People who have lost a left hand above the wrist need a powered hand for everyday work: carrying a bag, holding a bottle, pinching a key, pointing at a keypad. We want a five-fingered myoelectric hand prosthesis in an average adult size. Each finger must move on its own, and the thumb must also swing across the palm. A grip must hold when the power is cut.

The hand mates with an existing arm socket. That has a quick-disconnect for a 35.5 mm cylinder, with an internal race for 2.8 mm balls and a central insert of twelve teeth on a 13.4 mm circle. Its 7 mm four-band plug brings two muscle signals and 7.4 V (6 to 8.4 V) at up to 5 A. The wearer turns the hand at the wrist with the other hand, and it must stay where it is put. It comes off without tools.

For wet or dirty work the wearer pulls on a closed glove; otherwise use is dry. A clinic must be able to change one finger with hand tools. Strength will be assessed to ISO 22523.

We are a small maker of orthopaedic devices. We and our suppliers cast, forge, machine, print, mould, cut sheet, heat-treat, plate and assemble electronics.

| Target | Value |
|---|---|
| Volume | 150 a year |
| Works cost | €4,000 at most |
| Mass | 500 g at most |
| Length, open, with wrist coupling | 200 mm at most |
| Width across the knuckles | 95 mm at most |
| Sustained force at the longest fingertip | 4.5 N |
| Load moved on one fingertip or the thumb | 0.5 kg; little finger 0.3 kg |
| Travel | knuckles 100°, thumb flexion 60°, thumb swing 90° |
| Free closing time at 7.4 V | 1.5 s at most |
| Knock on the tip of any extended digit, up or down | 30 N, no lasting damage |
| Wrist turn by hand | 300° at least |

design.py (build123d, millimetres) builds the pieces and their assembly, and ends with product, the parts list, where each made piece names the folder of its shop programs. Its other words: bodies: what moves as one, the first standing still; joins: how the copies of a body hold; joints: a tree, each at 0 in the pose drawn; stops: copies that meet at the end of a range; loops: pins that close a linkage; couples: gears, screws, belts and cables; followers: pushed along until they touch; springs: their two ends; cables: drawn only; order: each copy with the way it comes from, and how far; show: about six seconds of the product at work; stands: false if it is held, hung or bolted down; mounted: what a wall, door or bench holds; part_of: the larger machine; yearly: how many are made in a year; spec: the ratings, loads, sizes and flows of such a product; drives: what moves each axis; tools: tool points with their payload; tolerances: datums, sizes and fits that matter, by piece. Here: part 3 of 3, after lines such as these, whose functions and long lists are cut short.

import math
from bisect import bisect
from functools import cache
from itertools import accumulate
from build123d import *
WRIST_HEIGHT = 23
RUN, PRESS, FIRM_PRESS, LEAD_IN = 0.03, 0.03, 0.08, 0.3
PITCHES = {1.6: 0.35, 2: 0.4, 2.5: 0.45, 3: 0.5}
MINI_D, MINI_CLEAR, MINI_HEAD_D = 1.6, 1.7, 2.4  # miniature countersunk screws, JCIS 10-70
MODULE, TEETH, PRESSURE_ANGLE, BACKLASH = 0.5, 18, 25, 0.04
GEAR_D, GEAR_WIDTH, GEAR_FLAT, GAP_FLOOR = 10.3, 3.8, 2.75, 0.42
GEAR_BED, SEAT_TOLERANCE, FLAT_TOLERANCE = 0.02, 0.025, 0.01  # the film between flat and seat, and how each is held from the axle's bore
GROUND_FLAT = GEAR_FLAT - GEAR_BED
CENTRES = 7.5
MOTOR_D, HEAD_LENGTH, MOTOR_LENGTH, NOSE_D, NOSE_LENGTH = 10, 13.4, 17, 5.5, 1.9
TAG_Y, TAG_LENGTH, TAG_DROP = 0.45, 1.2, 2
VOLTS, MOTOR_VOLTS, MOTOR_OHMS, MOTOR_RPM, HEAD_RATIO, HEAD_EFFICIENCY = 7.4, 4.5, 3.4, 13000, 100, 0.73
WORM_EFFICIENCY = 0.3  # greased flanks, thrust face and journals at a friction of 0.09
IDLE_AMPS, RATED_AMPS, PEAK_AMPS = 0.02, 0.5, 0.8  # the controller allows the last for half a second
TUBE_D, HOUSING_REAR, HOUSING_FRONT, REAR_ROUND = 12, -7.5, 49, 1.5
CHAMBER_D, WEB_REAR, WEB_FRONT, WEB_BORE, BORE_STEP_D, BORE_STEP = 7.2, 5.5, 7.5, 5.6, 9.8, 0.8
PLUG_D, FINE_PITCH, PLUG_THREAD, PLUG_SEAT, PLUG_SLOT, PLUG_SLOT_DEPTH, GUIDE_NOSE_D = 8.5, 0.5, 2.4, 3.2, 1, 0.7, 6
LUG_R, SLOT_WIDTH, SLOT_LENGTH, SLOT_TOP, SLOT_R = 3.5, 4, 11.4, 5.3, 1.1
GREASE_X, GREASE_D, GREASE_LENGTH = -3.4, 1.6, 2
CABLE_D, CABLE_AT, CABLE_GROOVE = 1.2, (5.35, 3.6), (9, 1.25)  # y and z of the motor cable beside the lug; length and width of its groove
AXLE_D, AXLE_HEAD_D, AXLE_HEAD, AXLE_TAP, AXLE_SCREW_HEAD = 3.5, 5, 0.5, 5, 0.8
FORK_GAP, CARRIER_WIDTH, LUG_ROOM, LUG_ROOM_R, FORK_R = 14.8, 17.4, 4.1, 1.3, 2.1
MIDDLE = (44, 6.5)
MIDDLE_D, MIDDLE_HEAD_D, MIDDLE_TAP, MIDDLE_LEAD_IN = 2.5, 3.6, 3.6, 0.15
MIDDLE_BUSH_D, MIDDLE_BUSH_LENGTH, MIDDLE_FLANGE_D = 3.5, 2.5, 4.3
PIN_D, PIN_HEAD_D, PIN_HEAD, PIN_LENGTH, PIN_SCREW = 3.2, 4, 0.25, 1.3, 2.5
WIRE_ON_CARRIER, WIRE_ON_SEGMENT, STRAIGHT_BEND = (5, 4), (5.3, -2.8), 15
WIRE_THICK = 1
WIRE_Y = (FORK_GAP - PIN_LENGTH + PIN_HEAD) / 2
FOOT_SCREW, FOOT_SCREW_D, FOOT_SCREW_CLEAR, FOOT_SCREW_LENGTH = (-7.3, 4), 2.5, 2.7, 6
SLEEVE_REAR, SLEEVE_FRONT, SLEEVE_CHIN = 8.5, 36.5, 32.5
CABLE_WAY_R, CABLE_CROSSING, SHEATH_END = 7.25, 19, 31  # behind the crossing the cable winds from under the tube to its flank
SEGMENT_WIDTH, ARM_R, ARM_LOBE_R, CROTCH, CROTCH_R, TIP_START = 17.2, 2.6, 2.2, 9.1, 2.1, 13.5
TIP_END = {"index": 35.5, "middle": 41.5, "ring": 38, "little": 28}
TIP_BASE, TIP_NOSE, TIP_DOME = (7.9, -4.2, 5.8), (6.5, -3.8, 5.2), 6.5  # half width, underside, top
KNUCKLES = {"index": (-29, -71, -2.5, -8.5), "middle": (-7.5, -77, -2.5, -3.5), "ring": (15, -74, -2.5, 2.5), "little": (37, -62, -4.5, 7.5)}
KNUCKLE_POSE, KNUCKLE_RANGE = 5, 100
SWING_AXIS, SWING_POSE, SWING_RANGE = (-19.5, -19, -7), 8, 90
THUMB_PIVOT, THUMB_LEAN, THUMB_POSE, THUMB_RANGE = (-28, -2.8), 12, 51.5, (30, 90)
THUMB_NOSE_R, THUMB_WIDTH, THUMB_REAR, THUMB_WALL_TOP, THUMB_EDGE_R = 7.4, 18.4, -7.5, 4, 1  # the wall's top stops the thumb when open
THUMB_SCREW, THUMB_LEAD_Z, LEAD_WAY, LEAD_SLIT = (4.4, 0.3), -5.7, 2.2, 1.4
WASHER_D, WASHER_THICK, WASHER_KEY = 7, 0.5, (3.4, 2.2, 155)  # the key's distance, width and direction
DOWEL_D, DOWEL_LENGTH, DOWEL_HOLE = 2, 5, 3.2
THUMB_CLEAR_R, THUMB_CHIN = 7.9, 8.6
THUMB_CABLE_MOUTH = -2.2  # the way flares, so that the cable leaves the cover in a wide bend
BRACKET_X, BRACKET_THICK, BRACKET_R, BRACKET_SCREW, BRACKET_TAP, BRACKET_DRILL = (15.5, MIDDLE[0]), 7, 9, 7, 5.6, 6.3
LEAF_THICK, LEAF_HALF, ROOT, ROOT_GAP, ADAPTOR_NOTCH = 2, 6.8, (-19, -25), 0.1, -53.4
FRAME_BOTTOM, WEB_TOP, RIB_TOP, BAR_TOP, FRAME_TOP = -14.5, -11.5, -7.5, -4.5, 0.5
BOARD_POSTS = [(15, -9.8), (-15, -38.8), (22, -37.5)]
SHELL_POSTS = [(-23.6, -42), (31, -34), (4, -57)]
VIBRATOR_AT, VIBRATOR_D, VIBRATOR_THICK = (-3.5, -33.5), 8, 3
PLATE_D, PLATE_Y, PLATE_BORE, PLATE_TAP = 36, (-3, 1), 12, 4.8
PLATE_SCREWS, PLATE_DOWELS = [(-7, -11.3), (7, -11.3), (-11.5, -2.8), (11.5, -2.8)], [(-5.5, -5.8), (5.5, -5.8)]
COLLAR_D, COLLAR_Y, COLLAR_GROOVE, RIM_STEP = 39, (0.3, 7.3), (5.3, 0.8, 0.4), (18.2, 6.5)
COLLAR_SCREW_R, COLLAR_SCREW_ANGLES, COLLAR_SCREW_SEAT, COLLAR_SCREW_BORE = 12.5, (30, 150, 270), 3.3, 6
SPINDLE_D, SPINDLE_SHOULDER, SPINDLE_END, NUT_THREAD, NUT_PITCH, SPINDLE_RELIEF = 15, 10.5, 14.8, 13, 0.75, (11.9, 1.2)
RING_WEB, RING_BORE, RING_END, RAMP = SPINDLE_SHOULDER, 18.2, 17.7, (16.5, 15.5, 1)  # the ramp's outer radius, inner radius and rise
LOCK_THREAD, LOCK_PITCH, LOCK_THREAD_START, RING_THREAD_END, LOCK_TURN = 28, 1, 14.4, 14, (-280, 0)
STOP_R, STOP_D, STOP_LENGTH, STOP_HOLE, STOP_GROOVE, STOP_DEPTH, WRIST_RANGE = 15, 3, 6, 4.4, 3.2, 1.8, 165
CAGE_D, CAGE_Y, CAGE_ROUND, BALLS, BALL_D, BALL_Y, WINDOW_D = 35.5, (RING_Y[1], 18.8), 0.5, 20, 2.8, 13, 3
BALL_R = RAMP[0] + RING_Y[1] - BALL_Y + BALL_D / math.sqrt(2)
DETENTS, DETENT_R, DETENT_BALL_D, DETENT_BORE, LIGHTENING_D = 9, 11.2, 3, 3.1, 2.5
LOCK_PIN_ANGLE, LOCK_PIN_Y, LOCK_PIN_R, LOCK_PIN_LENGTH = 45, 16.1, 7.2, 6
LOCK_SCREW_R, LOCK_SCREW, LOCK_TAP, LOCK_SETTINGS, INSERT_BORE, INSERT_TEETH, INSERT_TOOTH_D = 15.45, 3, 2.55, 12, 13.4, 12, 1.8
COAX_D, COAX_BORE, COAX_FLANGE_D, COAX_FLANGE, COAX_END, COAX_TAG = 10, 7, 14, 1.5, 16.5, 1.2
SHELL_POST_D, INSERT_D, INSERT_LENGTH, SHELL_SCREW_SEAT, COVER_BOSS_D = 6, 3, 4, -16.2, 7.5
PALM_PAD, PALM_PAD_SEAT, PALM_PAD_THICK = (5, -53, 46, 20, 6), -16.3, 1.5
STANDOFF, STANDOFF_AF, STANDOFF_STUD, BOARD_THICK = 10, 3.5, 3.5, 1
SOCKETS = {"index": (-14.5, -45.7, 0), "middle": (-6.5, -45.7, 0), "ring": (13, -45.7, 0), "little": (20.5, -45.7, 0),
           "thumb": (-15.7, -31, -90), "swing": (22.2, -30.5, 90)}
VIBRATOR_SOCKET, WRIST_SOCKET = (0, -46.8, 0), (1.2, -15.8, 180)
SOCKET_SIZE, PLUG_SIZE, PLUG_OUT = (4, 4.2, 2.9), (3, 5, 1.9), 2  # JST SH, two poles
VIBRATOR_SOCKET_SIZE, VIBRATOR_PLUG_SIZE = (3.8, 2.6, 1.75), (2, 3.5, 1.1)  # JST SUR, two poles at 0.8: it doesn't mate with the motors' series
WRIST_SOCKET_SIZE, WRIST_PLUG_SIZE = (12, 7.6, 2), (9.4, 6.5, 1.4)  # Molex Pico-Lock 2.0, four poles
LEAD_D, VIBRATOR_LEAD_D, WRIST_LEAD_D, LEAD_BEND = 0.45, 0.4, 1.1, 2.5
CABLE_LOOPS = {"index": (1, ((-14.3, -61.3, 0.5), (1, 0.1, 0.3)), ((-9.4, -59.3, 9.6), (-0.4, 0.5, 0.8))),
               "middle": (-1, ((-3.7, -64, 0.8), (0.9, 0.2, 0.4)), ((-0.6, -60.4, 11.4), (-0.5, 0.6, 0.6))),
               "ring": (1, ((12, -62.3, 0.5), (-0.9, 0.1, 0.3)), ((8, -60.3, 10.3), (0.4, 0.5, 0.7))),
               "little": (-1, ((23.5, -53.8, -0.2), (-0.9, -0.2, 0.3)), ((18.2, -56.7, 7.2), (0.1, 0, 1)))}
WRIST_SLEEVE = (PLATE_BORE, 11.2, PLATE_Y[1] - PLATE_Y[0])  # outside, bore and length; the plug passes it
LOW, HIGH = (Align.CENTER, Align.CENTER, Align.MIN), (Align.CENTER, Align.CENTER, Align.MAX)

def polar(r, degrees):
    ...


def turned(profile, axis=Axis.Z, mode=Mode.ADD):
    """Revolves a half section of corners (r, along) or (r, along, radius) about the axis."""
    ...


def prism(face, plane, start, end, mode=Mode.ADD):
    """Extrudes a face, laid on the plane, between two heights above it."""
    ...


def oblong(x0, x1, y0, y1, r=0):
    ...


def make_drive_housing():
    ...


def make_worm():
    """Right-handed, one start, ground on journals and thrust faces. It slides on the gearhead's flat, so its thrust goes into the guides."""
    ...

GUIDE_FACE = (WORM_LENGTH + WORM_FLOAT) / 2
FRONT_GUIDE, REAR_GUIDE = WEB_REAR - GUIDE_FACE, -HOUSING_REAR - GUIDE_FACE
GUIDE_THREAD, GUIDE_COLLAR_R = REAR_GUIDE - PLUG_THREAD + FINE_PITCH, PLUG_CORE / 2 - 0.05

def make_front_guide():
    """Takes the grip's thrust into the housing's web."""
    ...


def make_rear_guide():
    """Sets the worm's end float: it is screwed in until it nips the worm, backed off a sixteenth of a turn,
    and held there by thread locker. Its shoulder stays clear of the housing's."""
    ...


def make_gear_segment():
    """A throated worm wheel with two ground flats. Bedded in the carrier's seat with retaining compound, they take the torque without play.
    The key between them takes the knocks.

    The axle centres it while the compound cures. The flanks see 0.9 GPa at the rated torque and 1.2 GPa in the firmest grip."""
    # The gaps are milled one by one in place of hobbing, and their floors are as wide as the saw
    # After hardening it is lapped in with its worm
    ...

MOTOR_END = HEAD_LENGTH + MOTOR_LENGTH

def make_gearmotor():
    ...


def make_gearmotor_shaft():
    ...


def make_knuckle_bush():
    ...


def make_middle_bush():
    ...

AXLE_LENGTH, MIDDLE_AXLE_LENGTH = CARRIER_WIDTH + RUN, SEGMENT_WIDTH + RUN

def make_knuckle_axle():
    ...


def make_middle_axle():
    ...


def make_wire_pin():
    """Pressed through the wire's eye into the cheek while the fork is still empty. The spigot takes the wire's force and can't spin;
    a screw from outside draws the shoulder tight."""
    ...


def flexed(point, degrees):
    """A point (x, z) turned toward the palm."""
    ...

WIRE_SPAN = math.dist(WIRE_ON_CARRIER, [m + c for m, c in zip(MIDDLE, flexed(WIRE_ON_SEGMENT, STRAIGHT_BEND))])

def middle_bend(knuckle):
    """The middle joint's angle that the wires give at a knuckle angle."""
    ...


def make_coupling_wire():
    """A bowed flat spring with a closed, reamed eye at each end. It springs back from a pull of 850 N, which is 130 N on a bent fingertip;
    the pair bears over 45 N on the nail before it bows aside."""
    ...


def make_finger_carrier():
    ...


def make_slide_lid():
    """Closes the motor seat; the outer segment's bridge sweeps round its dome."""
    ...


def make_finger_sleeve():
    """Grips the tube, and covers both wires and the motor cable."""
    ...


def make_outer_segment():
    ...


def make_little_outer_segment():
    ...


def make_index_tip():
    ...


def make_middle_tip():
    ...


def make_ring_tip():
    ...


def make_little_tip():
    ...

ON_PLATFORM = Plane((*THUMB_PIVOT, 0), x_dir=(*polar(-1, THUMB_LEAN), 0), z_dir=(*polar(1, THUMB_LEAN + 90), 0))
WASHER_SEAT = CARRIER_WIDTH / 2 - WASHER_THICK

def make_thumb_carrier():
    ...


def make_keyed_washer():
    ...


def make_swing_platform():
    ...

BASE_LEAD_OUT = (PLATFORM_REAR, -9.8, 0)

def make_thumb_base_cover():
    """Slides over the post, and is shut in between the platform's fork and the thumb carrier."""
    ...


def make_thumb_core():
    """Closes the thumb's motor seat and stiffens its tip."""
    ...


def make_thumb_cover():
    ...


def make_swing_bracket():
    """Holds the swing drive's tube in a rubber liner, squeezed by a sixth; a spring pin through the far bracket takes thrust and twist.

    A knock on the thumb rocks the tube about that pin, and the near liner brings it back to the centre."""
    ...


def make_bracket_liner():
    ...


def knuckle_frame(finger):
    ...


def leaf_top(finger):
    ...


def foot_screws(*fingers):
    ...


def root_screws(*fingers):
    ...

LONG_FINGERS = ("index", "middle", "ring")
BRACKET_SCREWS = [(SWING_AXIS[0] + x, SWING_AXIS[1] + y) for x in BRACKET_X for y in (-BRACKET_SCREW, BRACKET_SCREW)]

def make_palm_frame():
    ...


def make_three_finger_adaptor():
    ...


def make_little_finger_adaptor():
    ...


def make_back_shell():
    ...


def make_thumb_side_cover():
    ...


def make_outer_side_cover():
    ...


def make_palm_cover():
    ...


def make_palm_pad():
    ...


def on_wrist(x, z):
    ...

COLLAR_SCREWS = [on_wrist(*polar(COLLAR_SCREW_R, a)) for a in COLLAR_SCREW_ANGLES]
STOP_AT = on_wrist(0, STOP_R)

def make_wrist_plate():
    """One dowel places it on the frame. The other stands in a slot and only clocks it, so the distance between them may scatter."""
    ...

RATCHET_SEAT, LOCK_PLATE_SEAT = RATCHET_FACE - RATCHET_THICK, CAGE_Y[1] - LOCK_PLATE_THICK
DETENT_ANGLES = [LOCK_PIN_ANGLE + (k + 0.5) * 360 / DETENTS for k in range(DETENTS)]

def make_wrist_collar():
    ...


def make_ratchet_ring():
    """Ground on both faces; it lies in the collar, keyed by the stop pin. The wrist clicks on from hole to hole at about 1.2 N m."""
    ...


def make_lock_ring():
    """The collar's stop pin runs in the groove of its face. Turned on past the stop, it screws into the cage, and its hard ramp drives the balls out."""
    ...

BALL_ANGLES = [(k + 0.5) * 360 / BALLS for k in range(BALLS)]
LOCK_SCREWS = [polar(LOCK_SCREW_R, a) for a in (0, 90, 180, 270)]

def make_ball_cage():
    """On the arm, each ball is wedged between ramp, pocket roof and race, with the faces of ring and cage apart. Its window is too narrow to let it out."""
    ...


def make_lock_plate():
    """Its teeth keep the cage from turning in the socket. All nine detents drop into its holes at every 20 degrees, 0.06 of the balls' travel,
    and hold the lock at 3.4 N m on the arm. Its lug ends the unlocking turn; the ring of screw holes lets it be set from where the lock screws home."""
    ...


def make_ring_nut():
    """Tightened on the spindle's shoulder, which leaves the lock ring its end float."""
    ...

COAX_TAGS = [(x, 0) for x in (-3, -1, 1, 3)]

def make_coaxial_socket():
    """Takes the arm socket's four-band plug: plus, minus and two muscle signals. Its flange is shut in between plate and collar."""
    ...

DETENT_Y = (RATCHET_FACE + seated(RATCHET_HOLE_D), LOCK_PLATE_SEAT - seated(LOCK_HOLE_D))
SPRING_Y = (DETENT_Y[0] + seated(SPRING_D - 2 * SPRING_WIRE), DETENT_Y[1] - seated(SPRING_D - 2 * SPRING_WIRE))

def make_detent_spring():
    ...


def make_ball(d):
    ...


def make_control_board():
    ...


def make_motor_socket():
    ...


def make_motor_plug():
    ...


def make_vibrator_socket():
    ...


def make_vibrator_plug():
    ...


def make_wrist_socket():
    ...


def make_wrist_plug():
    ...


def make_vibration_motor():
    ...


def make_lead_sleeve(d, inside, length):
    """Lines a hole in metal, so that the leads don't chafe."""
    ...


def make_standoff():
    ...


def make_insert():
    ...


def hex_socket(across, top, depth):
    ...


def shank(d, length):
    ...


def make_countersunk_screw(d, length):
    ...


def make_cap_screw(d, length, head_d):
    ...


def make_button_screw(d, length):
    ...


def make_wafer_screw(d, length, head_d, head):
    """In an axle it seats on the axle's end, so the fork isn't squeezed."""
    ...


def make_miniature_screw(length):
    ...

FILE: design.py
def make_grease_screw():
    with BuildPart() as screw:
        turned([*shank(GREASE_D, GREASE_LENGTH), (GREASE_D / 2, 0), (0, 0)])
        hex_socket(0.7, 0, 0.8)
    return screw.part


@cache
def make_dowel(d, length):
    with BuildPart() as dowel:
        Cylinder(d / 2, length, align=LOW)
        chamfer(dowel.edges().filter_by(GeomType.CIRCLE), d / 10)
    return dowel.part


def make_spring_pin(d, length):
    with BuildPart() as pin:
        Cylinder((d + FIRM_PRESS) / 2, length, align=LOW)
        chamfer(pin.edges().filter_by(GeomType.CIRCLE), d / 10)
        Hole(0.3 * d)
        prism(oblong(0, d, -0.15, 0.15), Plane.XY, 0, length, Mode.SUBTRACT)
    return pin.part


# ---------------------------------------------------------------- places

HAND = Pos(0, 0, WRIST_HEIGHT)
WRIST = HAND * Rot(-90, 0, 0)
FINGERS = tuple(KNUCKLES)
DRIVES = (*FINGERS, "thumb", "swing")

# Each drive has a carrier's frame and a housing's frame, which differ by the joint's angle
ANGLE = {**dict.fromkeys(FINGERS, KNUCKLE_POSE), "thumb": THUMB_POSE, "swing": SWING_POSE}
CARRIER = {f: HAND * knuckle_frame(f) for f in FINGERS}
CARRIER["swing"] = HAND * Pos(*SWING_AXIS) * Rot(0, -SWING_POSE, 0)
CARRIER["thumb"] = CARRIER["swing"] * ON_PLATFORM.location
HOUSING = {d: CARRIER[d] * Rot(0, ANGLE[d], 0) for d in DRIVES}
SEGMENT = {f: HOUSING[f] * Pos(MIDDLE[0], 0, MIDDLE[1]) * Rot(0, middle_bend(ANGLE[f]), 0) for f in FINGERS}
WIRE_ENDS = [(CARRIER, *WIRE_ON_CARRIER, CARRIER_WIDTH / 2), (SEGMENT, *WIRE_ON_SEGMENT, SEGMENT_WIDTH / 2)]
BOARD = HAND * Pos(0, 0, FRAME_TOP + STANDOFF)
SIDES = (-1, 1)
DOWN, FORWARD, BACKWARD = Rot(180, 0, 0), Rot(0, 90, 0), Rot(0, -90, 0)
LOCK_PIN = WRIST * Rot(0, 0, LOCK_PIN_ANGLE) * Pos(LOCK_PIN_R, 0, LOCK_PIN_Y) * FORWARD


def in_tube(drive, x, turn=FORWARD):
    return HOUSING[drive] * Pos(x, 0, CENTRES) * turn


def across(frame, x, y, z, toward):
    """A place on a frame whose own z runs along the frame's y, toward that side."""
    return frame * Pos(x, y, z) * Rot(-90 * toward, 0, 0)


def spin(drive):
    return Rot(0, 0, ANGLE[drive] * TEETH)


def wire_place(finger, side):
    end = flexed([m + c for m, c in zip(MIDDLE, flexed(WIRE_ON_SEGMENT, middle_bend(ANGLE[finger])))], ANGLE[finger])
    slope = math.degrees(math.atan2(end[1] - WIRE_ON_CARRIER[1], end[0] - WIRE_ON_CARRIER[0]))
    return across(CARRIER[finger], WIRE_ON_CARRIER[0], side * WIRE_Y, WIRE_ON_CARRIER[1], -1) * Rot(0, 0, slope)


def on_board(x, y, turn):
    return BOARD * Pos(x, y, BOARD_THICK) * Rot(0, 0, turn)


if __name__ == "__main__":
    grease_screw, insert, standoff, detent_spring = make_grease_screw(), make_insert(), make_standoff(), make_detent_spring()
    motor_socket, motor_plug, ball, detent_ball = make_motor_socket(), make_motor_plug(), make_ball(BALL_D), make_ball(DETENT_BALL_D)
    axle_screw, middle_screw = make_wafer_screw(2, 4, AXLE_HEAD_D, AXLE_SCREW_HEAD), make_wafer_screw(MINI_D, 3, MIDDLE_HEAD_D, AXLE_HEAD)
    foot_screw, pin_screw = make_button_screw(FOOT_SCREW_D, FOOT_SCREW_LENGTH), make_wafer_screw(MINI_D, PIN_SCREW, MIDDLE_HEAD_D, AXLE_HEAD)
    assembly = Compound(children=[
        WRIST * make_lock_ring(),  # Lock ring-1
        WRIST * make_ball_cage(),  # Ball cage-1
        *[WRIST * Pos(*polar(BALL_R, a), BALL_Y) * ball for a in BALL_ANGLES],  # Coupling ball
        WRIST * make_wrist_collar(),  # Wrist collar-1
        WRIST * Pos(0, 0, RATCHET_SEAT) * make_ratchet_ring(),  # Ratchet ring-1
        *[WRIST * Pos(*polar(DETENT_R, a), y) * detent_ball for y in DETENT_Y for a in DETENT_ANGLES],  # Detent ball
        *[WRIST * Pos(*polar(DETENT_R, a), SPRING_Y[0]) * detent_spring for a in DETENT_ANGLES],  # Detent spring
        LOCK_PIN * make_spring_pin(DOWEL_D, LOCK_PIN_LENGTH),  # Lock pin-1
        WRIST * Pos(0, 0, LOCK_PLATE_SEAT) * make_lock_plate(),  # Lock plate-1
        *[WRIST * Pos(*at, CAGE_Y[1]) * make_miniature_screw(LOCK_SCREW) for at in LOCK_SCREWS],  # Lock screw
        WRIST * make_ring_nut(),  # Ring nut-1
        WRIST * Pos(*STOP_AT, COLLAR_Y[1] - STOP_HOLE) * make_dowel(STOP_D, STOP_LENGTH),  # Stop pin-1
        WRIST * make_coaxial_socket(),  # Coaxial socket-1
        WRIST * make_wrist_plate(),  # Wrist plate-1
        WRIST * Pos(0, 0, PLATE_Y[0]) * make_lead_sleeve(*WRIST_SLEEVE),  # Wrist lead sleeve-1
        *[WRIST * Pos(*at, COLLAR_SCREW_SEAT) * make_cap_screw(3, 6, 5.5) for at in COLLAR_SCREWS],  # Collar screw
        *[WRIST * Pos(*on_wrist(*at), PLATE_Y[1]) * make_countersunk_screw(3, 8) for at in PLATE_SCREWS],  # Plate screw
        *[WRIST * Pos(*on_wrist(*at), PLATE_Y[0] - DOWEL_LENGTH / 2) * make_dowel(DOWEL_D, DOWEL_LENGTH) for at in PLATE_DOWELS],  # Dowel
        HAND * make_palm_frame(),  # Palm frame-1
        HAND * Pos(0, 0, leaf_top("index") - LEAF_THICK) * make_three_finger_adaptor(),  # Three-finger adaptor-1
        HAND * Pos(0, 0, leaf_top("little") - LEAF_THICK) * make_little_finger_adaptor(),  # Little-finger adaptor-1
        *[HAND * Pos(*at, leaf_top(f) - LEAF_THICK) * DOWN * foot_screw for f in FINGERS for at in foot_screws(f)],  # Foot screw
        *[HAND * Pos(*at, leaf_top(f) - LEAF_THICK) * DOWN * foot_screw for f in FINGERS for at in root_screws(f)],  # Foot screw
        *[HOUSING[d] * make_drive_housing() for d in DRIVES],  # Drive housing
        *[in_tube(d, WEB_FRONT, BACKWARD * Rot(0, 0, 180)) * make_gearmotor() for d in DRIVES],  # Gearmotor
        *[in_tube(d, WEB_FRONT) * spin(d) * DOWN * make_gearmotor_shaft() for d in DRIVES],  # Gearmotor shaft
        *[in_tube(d, 0) * spin(d) * make_worm() for d in DRIVES],  # Worm
        *[in_tube(d, GUIDE_FACE) * make_front_guide() for d in DRIVES],  # Front guide
        *[in_tube(d, -GUIDE_FACE, BACKWARD) * make_rear_guide() for d in DRIVES],  # Rear guide
        *[HOUSING[d] * Pos(GREASE_X, 0, CENTRES + TUBE_D / 2 - 0.1) * grease_screw for d in DRIVES],  # Grease screw
        *[across(CARRIER[d], 0, 0, 0, -1) * make_gear_segment() for d in DRIVES],  # Gear segment
        *[across(HOUSING[d], 0, s * TUBE_D / 2, 0, s) * make_knuckle_bush() for d in DRIVES for s in SIDES],  # Knuckle bush
        *[across(CARRIER[d], 0, -CARRIER_WIDTH / 2, 0, 1) * make_knuckle_axle() for d in DRIVES],  # Knuckle axle
        *[across(CARRIER[d], 0, AXLE_LENGTH - CARRIER_WIDTH / 2, 0, 1) * axle_screw for d in DRIVES],  # Axle screw
        *[CARRIER[f] * make_finger_carrier() for f in FINGERS],  # Finger carrier
        *[HOUSING[f] * make_finger_sleeve() for f in FINGERS],  # Finger sleeve
        *[in_tube(d, HOUSING_FRONT) * make_slide_lid() for d in (*FINGERS, "swing")],  # Slide lid
        *[across(HOUSING[f], MIDDLE[0], s * TUBE_D / 2, MIDDLE[1], s) * make_middle_bush() for f in FINGERS for s in SIDES],  # Middle bush
        *[wire_place(f, s) * Pos(0, 0, -WIRE_THICK / 2) * make_coupling_wire() for f in FINGERS for s in SIDES],  # Coupling wire
        *[across(frame[f], x, s * FORK_GAP / 2, z, -s) * make_wire_pin() for frame, x, z, _ in WIRE_ENDS for f in FINGERS for s in SIDES],  # Wire pin
        *[across(frame[f], x, s * y, z, s) * pin_screw for frame, x, z, y in WIRE_ENDS for f in FINGERS for s in SIDES],  # Pin screw
        *[across(SEGMENT[f], 0, -SEGMENT_WIDTH / 2, 0, 1) * make_middle_axle() for f in FINGERS],  # Middle axle
        *[across(SEGMENT[f], 0, MIDDLE_AXLE_LENGTH - SEGMENT_WIDTH / 2, 0, 1) * middle_screw for f in FINGERS],  # Middle screw
        *[SEGMENT[f] * make_outer_segment() for f in LONG_FINGERS],  # Outer segment
        SEGMENT["little"] * make_little_outer_segment(),  # Little outer segment-1
        SEGMENT["index"] * make_index_tip(),  # Index tip-1
        SEGMENT["middle"] * make_middle_tip(),  # Middle tip-1
        SEGMENT["ring"] * make_ring_tip(),  # Ring tip-1
        SEGMENT["little"] * make_little_tip(),  # Little tip-1
        CARRIER["swing"] * make_swing_platform(),  # Swing platform-1

        CARRIER["swing"] * make_thumb_base_cover(),  # Thumb base cover-1
        CARRIER["thumb"] * make_thumb_carrier(),  # Thumb carrier-1
        CARRIER["thumb"] * Pos(THUMB_REAR - DOWEL_LENGTH / 2, 0, THUMB_SCREW[1]) * FORWARD * make_dowel(DOWEL_D, DOWEL_LENGTH),  # Dowel
        *[CARRIER["thumb"] * Pos(-LUG_ROOM, s * THUMB_SCREW[0], THUMB_SCREW[1]) * FORWARD * make_countersunk_screw(2, 8) for s in SIDES],  # Mount screw
        across(CARRIER["thumb"], 0, WASHER_SEAT + WASHER_THICK, 0, -1) * make_keyed_washer(),  # Keyed washer-1
        HOUSING["thumb"] * make_thumb_core(),  # Thumb core-1
        across(HOUSING["thumb"], MIDDLE[0], -TUBE_D / 2, MIDDLE[1], 1) * make_spring_pin(MIDDLE_BUSH_D, TUBE_D),  # Thumb core pin-1
        HOUSING["thumb"] * make_thumb_cover(),  # Thumb cover-1
        *[HOUSING["swing"] * Pos(x, 0, CENTRES) * make_swing_bracket() for x in BRACKET_X],  # Swing bracket
        *[in_tube("swing", x) * make_bracket_liner() for x in BRACKET_X],  # Bracket liner
        across(HOUSING["swing"], MIDDLE[0], -BRACKET_R, MIDDLE[1], 1) * make_spring_pin(MIDDLE_BUSH_D, 2 * BRACKET_R),  # Torque pin-1
        *[HAND * Pos(*at, FRAME_BOTTOM) * DOWN * make_countersunk_screw(2, 8) for at in BRACKET_SCREWS],  # Mount screw
        *[HAND * Pos(*at, FRAME_TOP) * standoff for at in BOARD_POSTS],  # Standoff
        BOARD * make_control_board(),  # Control board-1
        *[BOARD * Pos(*at, BOARD_THICK) * make_cap_screw(2, 5, 3.8) for at in BOARD_POSTS],  # Board screw
        *[on_board(*at) * motor_socket for at in SOCKETS.values()],  # Motor socket
        *[on_board(*at) * motor_plug for at in SOCKETS.values()],  # Motor plug
        on_board(*VIBRATOR_SOCKET) * make_vibrator_socket(),  # Vibrator socket-1
        on_board(*VIBRATOR_SOCKET) * make_vibrator_plug(),  # Vibrator plug-1
        on_board(*WRIST_SOCKET) * make_wrist_socket(),  # Wrist socket-1
        on_board(*WRIST_SOCKET) * make_wrist_plug(),  # Wrist plug-1
        HAND * Pos(*VIBRATOR_AT, WEB_TOP) * make_vibration_motor(),  # Vibration motor-1
        HAND * make_back_shell(),  # Back shell-1
        HAND * make_thumb_side_cover(),  # Thumb side cover-1
        HAND * make_outer_side_cover(),  # Outer side cover-1
        *[HAND * Pos(*at, FRAME_TOP) * DOWN * insert for at in SHELL_POSTS],  # Insert
        HAND * make_palm_cover(),  # Palm cover-1
        *[HAND * Pos(*at, SHELL_SCREW_SEAT) * DOWN * make_countersunk_screw(2, 20) for at in SHELL_POSTS],  # Shell screw
        HAND * Pos(0, 0, PALM_PAD_SEAT - PALM_PAD_THICK) * make_palm_pad(),  # Palm pad-1
    ])


# ---------------------------------------------------------------- the product

def at(frame, x=0, y=0, z=0):
    return [round(v, 4) for v in (frame * Pos(x, y, z)).position]


def way(frame, x=0, y=0, z=0):
    return [round(v, 6) for v in ((frame * Pos(x, y, z)).position - frame.position).normalized()]


def copies(name, *numbers):
    return [f"{name}-{n}" for n in numbers]


def first(name, count):
    return copies(name, *range(1, count + 1))


NUMBER = {d: k + 1 for k, d in enumerate(DRIVES)}
PAIR = {d: (2 * n - 1, 2 * n) for d, n in NUMBER.items()}
JOINT = {**{f: f"{f} knuckle" for f in FINGERS}, "thumb": "thumb flexion", "swing": "thumb swing"}
HOUSING_BODY = {**{d: d for d in DRIVES}, "swing": "palm"}
CARRIER_BODY = {**dict.fromkeys(FINGERS, "palm"), "thumb": "platform", "swing": "platform"}
TRAVEL = {**dict.fromkeys(FINGERS, (0, KNUCKLE_RANGE)), "thumb": THUMB_RANGE, "swing": (0, SWING_RANGE)}
CARRIER_COPY = {**{f: f"Finger carrier-{NUMBER[f]}" for f in FINGERS}, "thumb": "Thumb carrier-1", "swing": "Swing platform-1"}
SEGMENT_COPY = {**{f: f"Outer segment-{NUMBER[f]}" for f in LONG_FINGERS}, "little": "Little outer segment-1"}
TIP_COPY = {f: f"{f.capitalize()} tip-1" for f in FINGERS}
SOCKET_COPIES = [*first("Motor socket", len(SOCKETS)), "Vibrator socket-1", "Wrist socket-1"]


def of(drive, *names):
    return [f"{name}-{NUMBER[drive]}" for name in names]


def both(drive, name, offset=0):
    return copies(name, *(n + offset for n in PAIR[drive]))


def put(names, frame=None, direction=None, travel=None):
    step = {"put": [names] if isinstance(names, str) else names}
    return step if frame is None else {**step, "from": way(frame, *direction), "travel": travel}


MOTOR_CONSTANT = (MOTOR_VOLTS - IDLE_AMPS * MOTOR_OHMS) / (MOTOR_RPM * math.tau / 60)  # N m an ampere
JOINT_SPEED = math.degrees((VOLTS - IDLE_AMPS * MOTOR_OHMS) / MOTOR_CONSTANT) / HEAD_RATIO / TEETH


def joint_torque(amps):
    """N m at a driven joint."""
    return round((amps - IDLE_AMPS) * MOTOR_CONSTANT * HEAD_RATIO * HEAD_EFFICIENCY * TEETH * WORM_EFFICIENCY, 2)


bodies = {"coupling": ["Ball cage-1", *first("Coupling ball", BALLS), "Lock plate-1", *first("Lock screw", len(LOCK_SCREWS))],
          "lock ring": ["Lock ring-1", "Lock pin-1", *first("Detent spring", DETENTS)],
          "palm": [*(f"{name}-1" for name in ("Wrist collar", "Ratchet ring", "Ring nut", "Stop pin", "Coaxial socket", "Wrist plate",
                                              "Wrist lead sleeve", "Palm frame", "Three-finger adaptor", "Little-finger adaptor", "Torque pin",
                                              "Control board", "Wrist socket", "Wrist plug", "Vibration motor", "Back shell", "Thumb side cover",
                                              "Outer side cover", "Palm cover", "Palm pad", "Vibrator socket", "Vibrator plug")),
                   *first("Collar screw", 3), *first("Plate screw", 4), *first("Dowel", 2), *first("Foot screw", 16), *first("Swing bracket", 2),
                   *first("Bracket liner", 2), *copies("Mount screw", 3, 4, 5, 6), *first("Standoff", 3), *first("Board screw", 3),
                   *first("Motor socket", 6), *first("Motor plug", 6), *first("Insert", 3), *first("Shell screw", 3), "Slide lid-5"],
          "platform": ["Thumb base cover-1", "Dowel-3", *first("Mount screw", 2), "Keyed washer-1"],
          "thumb": ["Thumb core-1", "Thumb core pin-1", "Thumb cover-1"]}
joins = [["Coaxial socket-1", "Wrist collar-1", "glue"],
         ["Ring nut-1", "Wrist collar-1", "glue"],  # thread locker, which the screws of frame, wrist, fingers and thumb have too
         # These solid pins are m6 in reamed holes, a light drive fit
         *([d, "Palm frame-1", "press"] for d in first("Dowel", 2)), ["Dowel-3", "Swing platform-1", "press"],
         ["Stop pin-1", "Wrist collar-1", "press"],
         ["Lock pin-1", "Lock ring-1", "press"], ["Thumb core pin-1", "Drive housing-5", "press"], ["Torque pin-1", "Swing bracket-2", "press"],
         ["Thumb cover-1", "Drive housing-5", "press"], ["Thumb cover-1", "Thumb core-1", "snap"],
         *([f"Bracket liner-{n}", other, "press"] for n in (1, 2) for other in (f"Swing bracket-{n}", "Drive housing-6")),
         *([s, "Control board-1", "solder"] for s in SOCKET_COPIES),
         # The plugs come out by hand: the motors' hold by friction, the wrist's by its latches
         *([f"Motor plug-{n}", f"Motor socket-{n}", "press"] for n in NUMBER.values()),
         ["Vibrator plug-1", "Vibrator socket-1", "press"], ["Wrist plug-1", "Wrist socket-1", "press"],
         ["Vibration motor-1", "Palm frame-1", "glue"], ["Palm pad-1", "Palm cover-1", "glue"],
         *([cover, "Back shell-1", "glue"] for cover in ("Thumb side cover-1", "Outer side cover-1")),
         *([i, "Back shell-1", "press"] for i in first("Insert", 3))]  # knurled, and melted in
# The wrist clicks round at 1.2 N m. Only at its stops does a twist of 3.4 N m turn the lock: eleven clicks on fasten the hand, as many back free it
joints = [{"name": "wrist lock", "type": "screw", "on": "coupling", "moves": "lock ring", "at": at(HAND), "axis": [0, 1, 0], "pitch": LOCK_PITCH,
           "range": list(LOCK_TURN), "holds_by": [f"Detent ball-{DETENTS + 1}", "Lock plate-1"]},
          {"name": "wrist", "type": "hinge", "on": "lock ring", "moves": "palm", "at": at(HAND), "axis": [0, 1, 0],
           "range": [-WRIST_RANGE, WRIST_RANGE], "holds_by": ["Detent ball-1", "Ratchet ring-1"]}]
loops, couples, drives, followers, springs, order = [], [], [], [], [], []

for k, a in enumerate(DETENT_ANGLES, 1):
    ends = []
    for name, n, track, y, seat, sense, stroke in (("ratchet", k, "Ratchet ring-1", DETENT_Y[0], SPRING_Y[0], -1, [0, 0.3]),
                                                   ("lock", k + DETENTS, "Lock plate-1", DETENT_Y[1], SPRING_Y[1], 1, [-0.8, 0.8])):
        bodies[f"{name} ball {k}"] = [f"Detent ball-{n}"]
        joints.append({"name": f"{name} ball {k}", "type": "slide", "on": "lock ring", "moves": f"{name} ball {k}",
                       "at": at(WRIST, *polar(DETENT_R, a), y), "axis": [0, 1, 0], "range": stroke})
        followers.append({"joint": f"{name} ball {k}", "between": [f"Detent ball-{n}", track], "toward": sense})
        ends.append([f"{name} ball {k}", at(WRIST, *polar(DETENT_R, a), seat)])
    springs.append({"copy": f"Detent spring-{k}", "from": ends[0], "to": ends[1]})

for d in ("swing", "thumb", *FINGERS):
    housing, carrier, frame = HOUSING_BODY[d], CARRIER_BODY[d], HOUSING[d]
    bodies.setdefault(housing, []).extend([*of(d, "Drive housing", "Gearmotor", "Front guide", "Rear guide", "Grease screw"),
                                           *both(d, "Knuckle bush")])
    bodies[carrier] += [CARRIER_COPY[d], *of(d, "Gear segment", "Knuckle axle", "Axle screw")]
    bodies[f"{d} worm"] = of(d, "Worm", "Gearmotor shaft")
    # Thread locker on what turns or shakes, and retaining compound round the gearhead and under the gear: both let go when heated
    joins += [[*of(d, name, "Drive housing"), "glue"] for name in ("Rear guide", "Grease screw", "Gearmotor")]
    joins += [[*of(d, "Axle screw", "Knuckle axle"), "glue"], [*of(d, "Gear segment"), CARRIER_COPY[d], "glue"]]
    joins += [[bush, *of(d, "Drive housing"), "press"] for bush in both(d, "Knuckle bush")]
    on, moves, sense = (housing, carrier, -1) if d == "swing" else (carrier, housing, 1)
    joints += [{"name": JOINT[d], "type": "hinge", "on": on, "moves": moves, "at": at(frame), "axis": way(frame, y=sense),
                "range": [a - ANGLE[d] for a in TRAVEL[d]]},
               {"name": f"{d} worm", "type": "hinge", "on": housing, "moves": f"{d} worm", "at": at(frame, z=CENTRES), "axis": way(frame, x=1)}]
    couples.append({"follows": f"{d} worm", "drive": JOINT[d], "ratio": TEETH, "between": of(d, "Worm", "Gear segment")})
    drives.append({"joint": JOINT[d], "by": of(d, "Gearmotor", "Gearmotor shaft"), "rated": joint_torque(RATED_AMPS), "peak": joint_torque(PEAK_AMPS),
                   "speed": round(JOINT_SPEED)})


def drive_steps(d, *before_motor):
    """The motor goes in first, so that the worm is put on its flat from the open end."""
    frame = HOUSING[d]
    return [put(of(d, "Drive housing")), *(put(bush, frame, (0, s, 0), 6) for bush, s in zip(both(d, "Knuckle bush"), SIDES)), *before_motor,
            put(of(d, "Gearmotor", "Gearmotor shaft"), frame, (1, 0, 0), 52),
            *(put(of(d, name), frame, (-1, 0, 0), 16) for name in ("Front guide", "Worm", "Rear guide")),
            put(of(d, "Grease screw"), frame, (0, 0, 1), 4)]


def geared(d):
    return {"group": f"{d} carrier", "steps": [put(CARRIER_COPY[d]), put(of(d, "Gear segment"), CARRIER[d], (1, 0, 1), 12)]}


def axle_steps(d):
    return [put(of(d, "Knuckle axle"), CARRIER[d], (0, -1, 0), 20), put(of(d, "Axle screw"), CARRIER[d], (0, 1, 0), 6)]


for f in FINGERS:
    frame, tip, wires = HOUSING[f], SEGMENT[f], both(f, "Coupling wire")
    bodies[f] += [*of(f, "Finger sleeve", "Slide lid"), *both(f, "Middle bush")]
    bodies["palm"] += [*both(f, "Wire pin"), *both(f, "Pin screw")]
    bodies[f"{f} tip"] = [SEGMENT_COPY[f], TIP_COPY[f], *of(f, "Middle axle", "Middle screw"), *both(f, "Wire pin", 8), *both(f, "Pin screw", 8)]
    joins += [[*of(f, "Finger sleeve", "Drive housing"), "press"], [*of(f, "Middle screw", "Middle axle"), "glue"],
              [TIP_COPY[f], SEGMENT_COPY[f], "snap"], *([bush, *of(f, "Drive housing"), "press"] for bush in both(f, "Middle bush"))]
    joins += [[pin, fork, "press"] for fork, offset in ((CARRIER_COPY[f], 0), (SEGMENT_COPY[f], 8)) for pin in both(f, "Wire pin", offset)]
    joints.append({"name": f"{f} middle joint", "type": "hinge", "on": f, "moves": f"{f} tip", "at": at(tip), "axis": way(tip, y=1)})
    for wire, s, side in zip(wires, SIDES, ("inner", "outer")):
        bodies[f"{f} {side} wire"] = [wire]
        joints.append({"name": f"{f} {side} wire", "type": "hinge", "on": "palm", "moves": f"{f} {side} wire", "at": at(wire_place(f, s)),
                       "axis": way(tip, y=1)})
        loops.append({"between": [f"{f} {side} wire", f"{f} tip"], "at": at(wire_place(f, s), WIRE_SPAN), "axis": way(tip, y=1)})
    # The linkage is pinned first, while a press reaches into both forks. The drive drops in between the wires, and the sleeve is stretched on before the middle axle and the tip
    order.append({"group": f, "steps": [
        put(CARRIER_COPY[f]), put(wires, frame, (0, 0, 1), 8),
        *(put(pin, frame, (0, -s, 0), 3) for pin, s in zip(both(f, "Wire pin"), SIDES)), put(SEGMENT_COPY[f], tip, (1, 0, 0), 15),
        *(put(pin, frame, (0, -s, 0), 3) for pin, s in zip(both(f, "Wire pin", 8), SIDES)),
        *(put([rear, front], frame, (0, s, 0), 4) for rear, front, s in zip(both(f, "Pin screw"), both(f, "Pin screw", 8), SIDES)),
        put(of(f, "Gear segment"), CARRIER[f], (1, 0, 1), 12),
        {"group": f"{f} drive", "steps": [*drive_steps(f), put(of(f, "Slide lid"), frame, (1, 0, 0), 10),
                                          *(put(bush, frame, (0, s, 0), 5) for bush, s in zip(both(f, "Middle bush"), SIDES))]},
        put(f"@{f} drive", CARRIER[f], (-0.09, 0, 1), 16), *axle_steps(f), put(of(f, "Finger sleeve"), frame, (1, 0, 0), 65),
        put(of(f, "Middle axle"), tip, (0, -1, 0), 20), put(of(f, "Middle screw"), tip, (0, 1, 0), 4), put(TIP_COPY[f], tip, (1, 0, 0), 18)]})

thumb, mount, swing = HOUSING["thumb"], CARRIER["thumb"], HOUSING["swing"]


def bracket_steps(n):
    return [{"group": f"bracket {n}", "steps": [put(f"Swing bracket-{n}"), put(f"Bracket liner-{n}", swing, (1, 0, 0), 9)]},
            put(f"@bracket {n}", swing, (1, 0, 0), 45)]


order += [
    {"group": "thumb drive", "steps": [*drive_steps("thumb"), put("Thumb core-1", thumb, (1, 0, 0), 10),
                                       put("Thumb core pin-1", thumb, (0, 1, 0), 14), put("Thumb cover-1", thumb, (1, 0, 0), 62)]},
    {"group": "thumb", "steps": [
        *drive_steps("swing", *bracket_steps(1)), put("Slide lid-5", swing, (1, 0, 0), 10), *bracket_steps(2), put("Torque pin-1", swing, (0, -1, 0), 20),
        geared("swing"), put("@swing carrier", swing, (0, 0, -1), 18), *axle_steps("swing"),
        put("Dowel-3", mount, (1, 0, 0), 5), put("Thumb base cover-1", mount, (1, 0, 0), 16),
        geared("thumb"), put("@thumb carrier", mount, (1, 0, 0), 6), put(first("Mount screw", 2), mount, (1, 0, 0), 20),
        put("@thumb drive", thumb, (0, 0, 1), 18), put("Keyed washer-1", mount, (0, 1, 0), 3), *axle_steps("thumb")]},
    {"group": "cage", "steps": [put("Ball cage-1"), put(first("Coupling ball", BALLS), HAND, (0, -1, 0), 5)]},
    {"group": "collar", "steps": [put("Wrist collar-1"), put("Coaxial socket-1", HAND, (0, -1, 0), 18), put("Stop pin-1", HAND, (0, 1, 0), 14)]},
    {"group": "board", "steps": [put("Control board-1"), put(SOCKET_COPIES, HAND, (0, 0, 1), 5)]},
    {"group": "back", "steps": [put("Back shell-1"), put(first("Insert", 3), HAND, (0, 0, -1), 8),
                                put("Thumb side cover-1", HAND, (-1, 0, 0), 20), put("Outer side cover-1", HAND, (1, 0, 0), 20)]},
    put("Palm frame-1"), put(["Three-finger adaptor-1", "Little-finger adaptor-1"], HAND, (0, 0, -1), 8),
    put(copies("Foot screw", *range(9, 17)), HAND, (0, 0, -1), 12),
    *(put(f"@{f}", HAND, (0, 0, 1), 25) for f in FINGERS), put(first("Foot screw", 8), HAND, (0, 0, -1), 12),
    put("@thumb", HAND, (0, 0, 1), 45), put(copies("Mount screw", 3, 4, 5, 6), HAND, (0, 0, -1), 10), put("Vibration motor-1", HAND, (0, 0, 1), 25),
    put(first("Dowel", 2), HAND, (0, 1, 0), 5), put("Wrist plate-1", HAND, (0, 1, 0), 6),
    put([*first("Plate screw", 4), "Wrist lead sleeve-1"], HAND, (0, 1, 0), 10),
    put("@collar", HAND, (0, 1, 0), 5), put(first("Collar screw", 3), HAND, (0, 1, 0), 18), put("Ratchet ring-1", HAND, (0, 1, 0), 12),
    put("Lock ring-1", HAND, (0, 1, 0), 12), put("Ring nut-1", HAND, (0, 1, 0), 10), put("Lock pin-1", LOCK_PIN, (0, 0, 1), 8),
    put("@cage", HAND, (0, 1, 0), 8),
    *(put(names, HAND, (0, 1, 0), 13) for names in (first("Detent ball", DETENTS), first("Detent spring", DETENTS),
                                                    first("Detent ball", 2 * DETENTS)[DETENTS:])),
    put("Lock plate-1", HAND, (0, 1, 0), 4), put(first("Lock screw", len(LOCK_SCREWS)), HAND, (0, 1, 0), 5),
    put(first("Standoff", 3), HAND, (0, 0, 1), 22), put("@board", HAND, (0, 0, 1), 12), put(first("Board screw", 3), HAND, (0, 0, 1), 12),
    *(put(f"Motor plug-{k + 1}", on_board(*place), (0, -1, 0), 4) for k, place in enumerate(SOCKETS.values())),
    put("Vibrator plug-1", on_board(*VIBRATOR_SOCKET), (0, -1, 0), 4), put("Wrist plug-1", on_board(*WRIST_SOCKET), (0, -1, 0), 4),
    put("@back", HAND, (0, 0, 1), 35), put("Palm cover-1", HAND, (0, 0, -1), 30), put(first("Shell screw", 3), HAND, (0, 0, -1), 22),
    put("Palm pad-1", HAND, (0, 0, -1), 5)]


def through(stations):
    return [[body, at(frame, *point), way(frame, *heading)] for body, frame, point, heading in stations]


def lead_pair(stations, apart, d=LEAD_D):
    """Two cores side by side through stations (body, frame, point, heading), spread at both ends; apart is the way across them at the start."""
    leads, side, before = ([], []), Vector(*apart), Vector(*way(stations[0][1], *stations[0][3]))
    for k, (body, point, heading) in enumerate(through(stations)):
        along, spread = Vector(*heading), d / 2 if 0 < k < len(stations) - 1 else TAG_Y
        side, before = side - (before + along) * (side.dot(along) / (1 + before.dot(along))), along
        for lead, s in zip(leads, SIDES):
            lead.append([body, [round(v, 3) for v in Vector(*point) + side * s * spread], heading])
    return [{"d": d, "finish": "black plastic", "through": lead} for lead in leads]


def into_plug(place, size=SOCKET_SIZE, short=0):
    return "palm", on_board(*place), (0, -size[1] / 2 - PLUG_OUT - short, size[2] / 2), (0, 1, 0)


def in_palm(*stations):
    return [("palm", HAND, point, heading) for point, heading in stations]


def motor_cable(d):
    """Two cores from the motor's tags to its plug, and the sheath round them."""
    tag, under_tube, aft, up = WEB_FRONT + MOTOR_END + 0.8, CENTRES - (TUBE_D / 2 + CABLE_WAY_R) / 2, (-1, 0, 0), (0, 0, 1)
    housing, carrier = (HOUSING_BODY[d], HOUSING[d]), (CARRIER_BODY[d], CARRIER[d])
    stripped = [(*housing, (tag, 0, CENTRES - TAG_DROP), (0, 0, -1)), (*housing, (tag, 0, under_tube + LEAD_BEND), (0, 0, -1))]
    if d == "swing":
        sheathed = in_palm(((19.2, -22.8, -7.8), (0, -1, 0)), ((22, -31, -2), (0.6, -0.2, 0.8)), ((30.6, SOCKETS[d][1], 8.2), up))
    else:
        stripped.append((*housing, (tag - LEAD_BEND, 0, under_tube), aft))
        sheathed = [(*housing, (x, 0, under_tube), aft) for x in (SHEATH_END, CABLE_CROSSING)]
    if d == "thumb":
        # The thumb has no shell over its knuckle. Its cable is guided by the carrier's groove and the base cover's channel, and has its loop in the palm
        platform = ("platform", CARRIER["swing"])
        sheathed += [(*housing, (THUMB_CHIN, 0, THUMB_CABLE_MOUTH + 0.8), (-1, 0, -0.45)),
                     *((*carrier, (x, 0, THUMB_LEAD_Z), aft) for x in (-LUG_R, THUMB_REAR)), (*platform, BASE_LEAD_OUT, (1, -0.4, 0)),
                     *in_palm(((-21, -35, -3), (0.1, -0.4, 0.9)), ((-24.7, -33, 8), (-0.1, 0.4, 1)))]
    elif d in FINGERS:
        # Nothing slides, and nothing hangs on the gripping side. From its groove to its plug the cable is a free loop of 32 to 39 mm,
        # which opens out as the finger closes; its bends stay over 4 mm in radius, 0.3% in a strand
        (side, *loop), flank, (y, z) = CABLE_LOOPS[d], SLEEVE_REAR - 1.5, polar(CENTRES - under_tube, -63)
        sheathed += [(*housing, ((CABLE_CROSSING + flank) / 2, side * y, CENTRES + z), (-1, side * 0.8, 0.4)),
                     *((*housing, (x, side * CABLE_AT[0], CABLE_AT[1]), aft) for x in (flank, -CABLE_GROOVE[0] / 2)), *in_palm(*loop)]
    sheathed.append(into_plug(SOCKETS[d], short=0.5))
    return [*lead_pair([*stripped, *sheathed, into_plug(SOCKETS[d])], way(HOUSING[d], y=1)),
            {"d": CABLE_D, "finish": "black rubber", "through": through(sheathed)}]


# Supply: the arm socket's two-cell pack, 7.4 V (6 to 8.4), by the coaxial socket and two AWG 22 leads to J8 and the 5 A fuse F1.
#   All six motors stalled at once take 4.8 A, for half a second. The cells have their protection in the pack.
# Stop: the socket's switch cuts the supply. No brakes: the worms lock.
# Rail VBAT feeds three DRV8847 dual bridges; a two-core cable runs to each motor. U4 holds each motor's mean current to 0.8 A by
#   pulses at 200 kHz, far shorter than the winding's 12 microseconds; the ripple's crest is 1 A, and the bridges' own choppers only guard, at 1.2 A.
#   U1: index by J1, middle by J2.  U2: ring by J3, little by J4.  U3: thumb flexion by J5, thumb swing by J6.
#   It is a continuous-flex robot cable: 2 x AWG 30 of 0.025 mm copper-alloy strands in FEP, in a 1.2 mm PUR sheath that is potted to its plug.
# Rail 3.3 V (U5, 250 mA) feeds controller U4, radio U6 and the vibration motor, which Q1 switches by J7.
#   J7 is of a smaller series than J1 to J6, so the 3 V motor can't be plugged into a bridge.
# Sensors: a shunt under each bridge goes to U4's converter, and so do the pack's voltage and two muscle signals on the wrist's other two leads.
cables = [lead for d in DRIVES for lead in motor_cable(d)]
cables += lead_pair([*in_palm(((VIBRATOR_AT[0], VIBRATOR_AT[1] - 5.2, WEB_TOP + 0.9), (0, -1, 0)),
                              ((VIBRATOR_AT[0], -41.2, -7.5), (0, 0, 1)), ((-2.5, -46, 0), (0.15, -1, 0.6)),
                              ((-0.5, -53.8, 8), (0, 0, 1))), into_plug(VIBRATOR_SOCKET, VIBRATOR_SOCKET_SIZE)], (1, 0, 0), VIBRATOR_LEAD_D)
for (x, _), colour in zip(COAX_TAGS, ("yellow", "white", "black", "red")):
    aside, rising = WRIST_SOCKET[0] / 3, (0.12, 0, 1)
    stations = [*in_palm(((x, PLATE_Y[1] - COAX_TAG, 0), (0, -1, 0)), ((x, -1.2, 0), (0, -1, 0)), ((x + aside, -5.4, 4.6), rising),
                         ((x + 2 * aside, -5.4, 7.9), rising)),
                ("palm", on_board(*WRIST_SOCKET), (-x, -WRIST_SOCKET_SIZE[1] / 2 - PLUG_OUT, WRIST_SOCKET_SIZE[2] / 2), (0, 1, 0))]
    cables.append({"d": WRIST_LEAD_D, "finish": f"{colour} plastic", "through": through(stations)})


def made(folder, material, finish, **more):
    return {"folder": folder, "material": material, "finish": finish, **more}


def thread(male, d, pitch, start, end):
    return {"male": male, "d": d, "pitch": pitch, "from": list(start), "to": list(end)}


def seated_on_axle(on_bore, faces, band):
    """The two faces that bed a gear segment, held from the axle's bore."""
    return {"datums": [on_bore], "features": [{"at": face, "place": band} for face in faces]}


def grip(fingers, thumb, swing):
    """Joint values for the knuckles, the thumb's flexion and its swing, each from its own zero."""
    angles = {**dict(zip(FINGERS, fingers)), "thumb": thumb, "swing": swing}
    return {JOINT[d]: angles[d] - ANGLE[d] for d in DRIVES}


ALLOY, TEMPERED, BRONZE, NYLON = "aluminium 7075-T6", "alloy steel 42CrMo4", "phosphor bronze", "PA12"
CASED, SPRUNG = "case-hardening steel 16MnCr5", "stainless spring steel 301"
MATT, GLOSS, SHELL, SOFT = "#202022 anodised aluminium", "#0e0e12 anodised aluminium", "#242426 paint", "#262628 rubber"
GEARMOTOR = f"DC gear motor {MOTOR_D} mm, coreless, {MOTOR_VOLTS} V {MOTOR_VOLTS ** 2 / 4 / MOTOR_OHMS:.1f} W, {HEAD_RATIO}:1"

product = {
    "name": "Five-fingered myoelectric hand prosthesis, left",
    "yearly": 150,
    "pieces": {
        "Drive housing": made("drive_housing", ALLOY, MATT,
                              threads=[thread(False, PLUG_D, FINE_PITCH, (HOUSING_REAR, 0, CENTRES), (HOUSING_REAR + PLUG_THREAD, 0, CENTRES))]),
        "Worm": made("worm", CASED, "steel"),
        "Front guide": made("front_guide", BRONZE, "bronze"),
        "Rear guide": made("rear_guide", BRONZE, "bronze",
                           threads=[thread(True, PLUG_D, FINE_PITCH, (0, 0, REAR_GUIDE), (0, 0, GUIDE_THREAD))]),
        "Gear segment": made("gear_segment", CASED, "steel"),
        "Knuckle bush": made("knuckle_bush", BRONZE, "bronze"),
        "Knuckle axle": made("knuckle_axle", TEMPERED, "nickel"),
        "Finger carrier": made("finger_carrier", ALLOY, GLOSS),
        "Finger sleeve": made("finger_sleeve", "silicone", SOFT),
        "Slide lid": made("slide_lid", "acetal (POM)", "#202022 plastic"),
        "Middle bush": made("middle_bush", "nickel silver", "nickel"),
        "Middle axle": made("middle_axle", TEMPERED, "nickel"),
        "Coupling wire": made("coupling_wire", SPRUNG, "stainless steel"),
        "Wire pin": made("wire_pin", TEMPERED, "nickel"),
        "Outer segment": made("outer_segment", ALLOY, GLOSS),
        "Little outer segment": made("little_outer_segment", ALLOY, GLOSS),
        **{f"{f.capitalize()} tip": made(f"{f}_tip", "silicone", SOFT) for f in FINGERS},
        "Swing platform": made("swing_platform", ALLOY, MATT),
        "Thumb base cover": made("thumb_base_cover", NYLON, SHELL),
        "Thumb carrier": made("thumb_carrier", ALLOY, GLOSS),
        "Keyed washer": made("keyed_washer", "stainless steel 304", "stainless steel"),
        "Thumb core": made("thumb_core", "acetal (POM)", "black plastic"),
        "Thumb cover": made("thumb_cover", "silicone", "#18181a rubber"),
        "Swing bracket": made("swing_bracket", ALLOY, MATT),
        "Bracket liner": made("bracket_liner", "rubber NBR", "black rubber"),
        "Palm frame": made("palm_frame", ALLOY, MATT),
        "Three-finger adaptor": made("three_finger_adaptor", SPRUNG, "stainless steel"),
        "Little-finger adaptor": made("little_finger_adaptor", SPRUNG, "stainless steel"),
        "Back shell": made("back_shell", NYLON, SHELL),
        "Thumb side cover": made("thumb_side_cover", NYLON, SHELL),
        "Outer side cover": made("outer_side_cover", NYLON, SHELL),
        "Palm cover": made("palm_cover", NYLON, SHELL),
        "Palm pad": made("palm_pad", "rubber NBR", SOFT),
        "Wrist plate": made("wrist_plate", ALLOY, MATT),
        "Wrist collar": made("wrist_collar", ALLOY, GLOSS,
                             threads=[thread(True, NUT_THREAD, NUT_PITCH, (0, 0, SPINDLE_END), (0, 0, SPINDLE_SHOULDER + SPINDLE_RELIEF[1]))]),
        "Lock ring": made("lock_ring", CASED, "brass",
                          threads=[thread(True, LOCK_THREAD, LOCK_PITCH, (0, 0, RING_END), (0, 0, RING_THREAD_END))]),
        "Ball cage": made("ball_cage", ALLOY, "#cfcfc6 anodised aluminium",
                          threads=[thread(False, LOCK_THREAD, LOCK_PITCH, (0, 0, LOCK_PLATE_SEAT), (0, 0, LOCK_THREAD_START))]),
        "Ratchet ring": made("ratchet_ring", "stainless steel 420", "stainless steel"),
        "Lock plate": made("lock_plate", "stainless steel 420", "stainless steel"),
        "Detent spring": made("detent_spring", "spring steel", "steel"),
        "Ring nut": made("ring_nut", "stainless steel 303", "stainless steel",
                         threads=[thread(False, NUT_THREAD, NUT_PITCH, (0, 0, SPINDLE_END), (0, 0, SPINDLE_SHOULDER))]),
        "Control board": made("control_board", "FR4", "green plastic"),
        "Gearmotor": {"bought": GEARMOTOR, "material": "steel", "finish": "steel", "grams": 13.2},
        "Gearmotor shaft": {"bought": GEARMOTOR, "material": "steel", "finish": "steel", "grams": 0.6},
        "Coupling ball": {"bought": f"BALL {BALL_D}"},
        "Detent ball": {"bought": f"BALL {DETENT_BALL_D}"},
        "Coaxial socket": {"bought": "coaxial wrist socket, 4 gold contact bands, 5 A", "material": "PBT-GF30", "finish": "black plastic",
                           "grams": 2},
        "Motor socket": {"bought": "connector JST SM02B-SRSS-TB, 1 A", "material": "PA6", "finish": "#e8e2d0 plastic", "grams": 0.1},

        "Motor plug": {"bought": "plug JST SHR-02V-S-B, 1 A", "material": "PA6", "finish": "white plastic", "grams": 0.05},
        "Vibrator socket": {"bought": "connector JST SM02B-SURS-TF, 0.5 A", "material": "PA6", "finish": "#e8e2d0 plastic", "grams": 0.03},
        "Vibrator plug": {"bought": "plug JST 02SUR-32S, 0.5 A", "material": "PA6", "finish": "white plastic", "grams": 0.02},
        "Wrist socket": {"bought": "connector Molex Pico-Lock 205338-0004, 5.5 A", "material": "PA6", "finish": "black plastic", "grams": 0.3},
        "Wrist plug": {"bought": "plug Molex Pico-Lock 205341-0204, 5.5 A", "material": "PA6", "finish": "black plastic", "grams": 0.1},
        "Vibration motor": {"bought": "coin vibration motor 8 x 3, 3 V 0.2 W", "material": "steel", "finish": "steel", "grams": 0.8},
        "Wrist lead sleeve": {"bought": "PTFE sleeving 12 x 11.2, 4 long", "material": "PTFE", "finish": "white plastic", "grams": 0.13},
        "Standoff": {"bought": "hexagon spacer M2 x 10, male-female", "material": "brass", "finish": "brass", "grams": 0.8,
                     "threads": [thread(True, 2, PITCHES[2], (0, 0, 0), (0, 0, -STANDOFF_STUD)),
                                 thread(False, 2, PITCHES[2], (0, 0, STANDOFF), (0, 0, STANDOFF - 5))]},
        **{name: {"bought": f"{kind} six-lobe screw M{d}x{length}, stainless A2", "material": "stainless steel", "finish": "stainless steel",
                  "grams": grams, "threads": [thread(True, d, PITCHES[d], (0, 0, -head), (0, 0, -length))]}
           for name, kind, d, length, head, grams in (
               ("Axle screw", "wafer-head", 2, 4, 0, 0.2), ("Middle screw", "wafer-head", MINI_D, 3, 0, 0.08),
               ("Pin screw", "wafer-head", MINI_D, PIN_SCREW, 0, 0.07),
               ("Lock screw", "miniature countersunk", MINI_D, LOCK_SCREW, 0.5, 0.05))},
        **{name: {"bought": f"slotted spring pin ISO 8752, {d} x {length}", "material": "stainless steel", "finish": "stainless steel", "grams": grams}
           for name, d, length, grams in (("Torque pin", MIDDLE_BUSH_D, 2 * BRACKET_R, 0.85), ("Thumb core pin", MIDDLE_BUSH_D, TUBE_D, 0.55),
                                          ("Lock pin", DOWEL_D, DOWEL_LENGTH, 0.08))},
        "Grease screw": {"bought": "ISO4026 M1.6x2", "finish": "blackened steel"},
        **{name: {"bought": size, "finish": "stainless steel"} for name, size in (
            ("Collar screw", "ISO4762 M3x6"), ("Plate screw", "ISO10642 M3x8"), ("Foot screw", "ISO7380 M2.5x6"), ("Mount screw", "ISO10642 M2x8"),
            ("Shell screw", "ISO10642 M2x20"), ("Board screw", "ISO4762 M2x5"), ("Dowel", "ISO2338 2x5"), ("Stop pin", "ISO2338 3x6"))},
        "Insert": {"bought": "INSERT M2x4"},
    },
    "bodies": bodies, "joins": joins, "joints": joints, "loops": loops, "couples": couples, "drives": drives, "followers": followers,
    "springs": springs, "cables": cables, "order": order,
    "stops": [{"joint": "wrist lock", "at": LOCK_TURN[0], "between": ["Lock pin-1", "Lock plate-1"]},
              {"joint": "wrist lock", "at": LOCK_TURN[1], "between": ["Lock ring-1", "Ball cage-1"]},
              *({"joint": "wrist", "at": s * WRIST_RANGE, "between": ["Stop pin-1", "Lock ring-1"]} for s in SIDES)],
    "tools": [*({"on": TIP_COPY[f], "at": at(SEGMENT[f], TIP_END[f] - TIP_DOME, 0, TIP_NOSE[1]), "payload_kg": 0.3 if f == "little" else 0.5}
                for f in FINGERS),
              {"on": "Thumb cover-1", "at": at(thumb, 52, 0, 0.5), "payload_kg": 0.5}],
    # In a full fist the longest fingertip meets the palm pad at about 100 degrees, and its motor stalls there
    "show": [{"move": grip((0, 0, 0, 0), 30, 0), "seconds": 0.4},
             {"move": grip((12, 12, 12, 12), 35, 85), "seconds": 1.2},
             {"move": grip((48, 48, 75, 75), 48, 85), "seconds": 0.9},
             {"move": grip((10, 10, 10, 10), 35, 10), "seconds": 1.1},
             {"move": {**grip((80, 80, 80, 80), 80, 25), "wrist": 40}, "seconds": 1},
             {"move": grip((0, 80, 80, 80), 80, 25), "seconds": 1.2},
             {"move": {**dict.fromkeys(JOINT.values(), 0), "wrist": 0}, "seconds": 1.1}],
    "tolerances": {"Gear segment": seated_on_axle([AXLE_D / 2, 0, 0], ([-GROUND_FLAT, 0, 0], [0, -GROUND_FLAT, 0]), FLAT_TOLERANCE),
                   **{fork: seated_on_axle([AXLE_D / 2, -(FORK_GAP + CARRIER_WIDTH) / 4, 0], ([-GEAR_FLAT, 0, AXLE_D / 2], [0, 0, -GEAR_FLAT]),
                                           SEAT_TOLERANCE) for fork in ("Finger carrier", "Thumb carrier", "Swing platform")}},
    "stands": False, "mounted": ["Ball cage-1"], "part_of": "arm prosthesis",
    "spec": {"grams": 410, "volts": VOLTS, "watts": round(VOLTS * PEAK_AMPS * len(DRIVES)),
             "work": [{"drive": JOINT[d], "by": "motor", "out": JOINT[d], "travel": TRAVEL[d][1] - TRAVEL[d][0], "newtons": 510,
                       "rated": round(1000 * joint_torque(RATED_AMPS))} for d in ("middle", "thumb")]},  # 4.5 N at the longest finger's tip
}
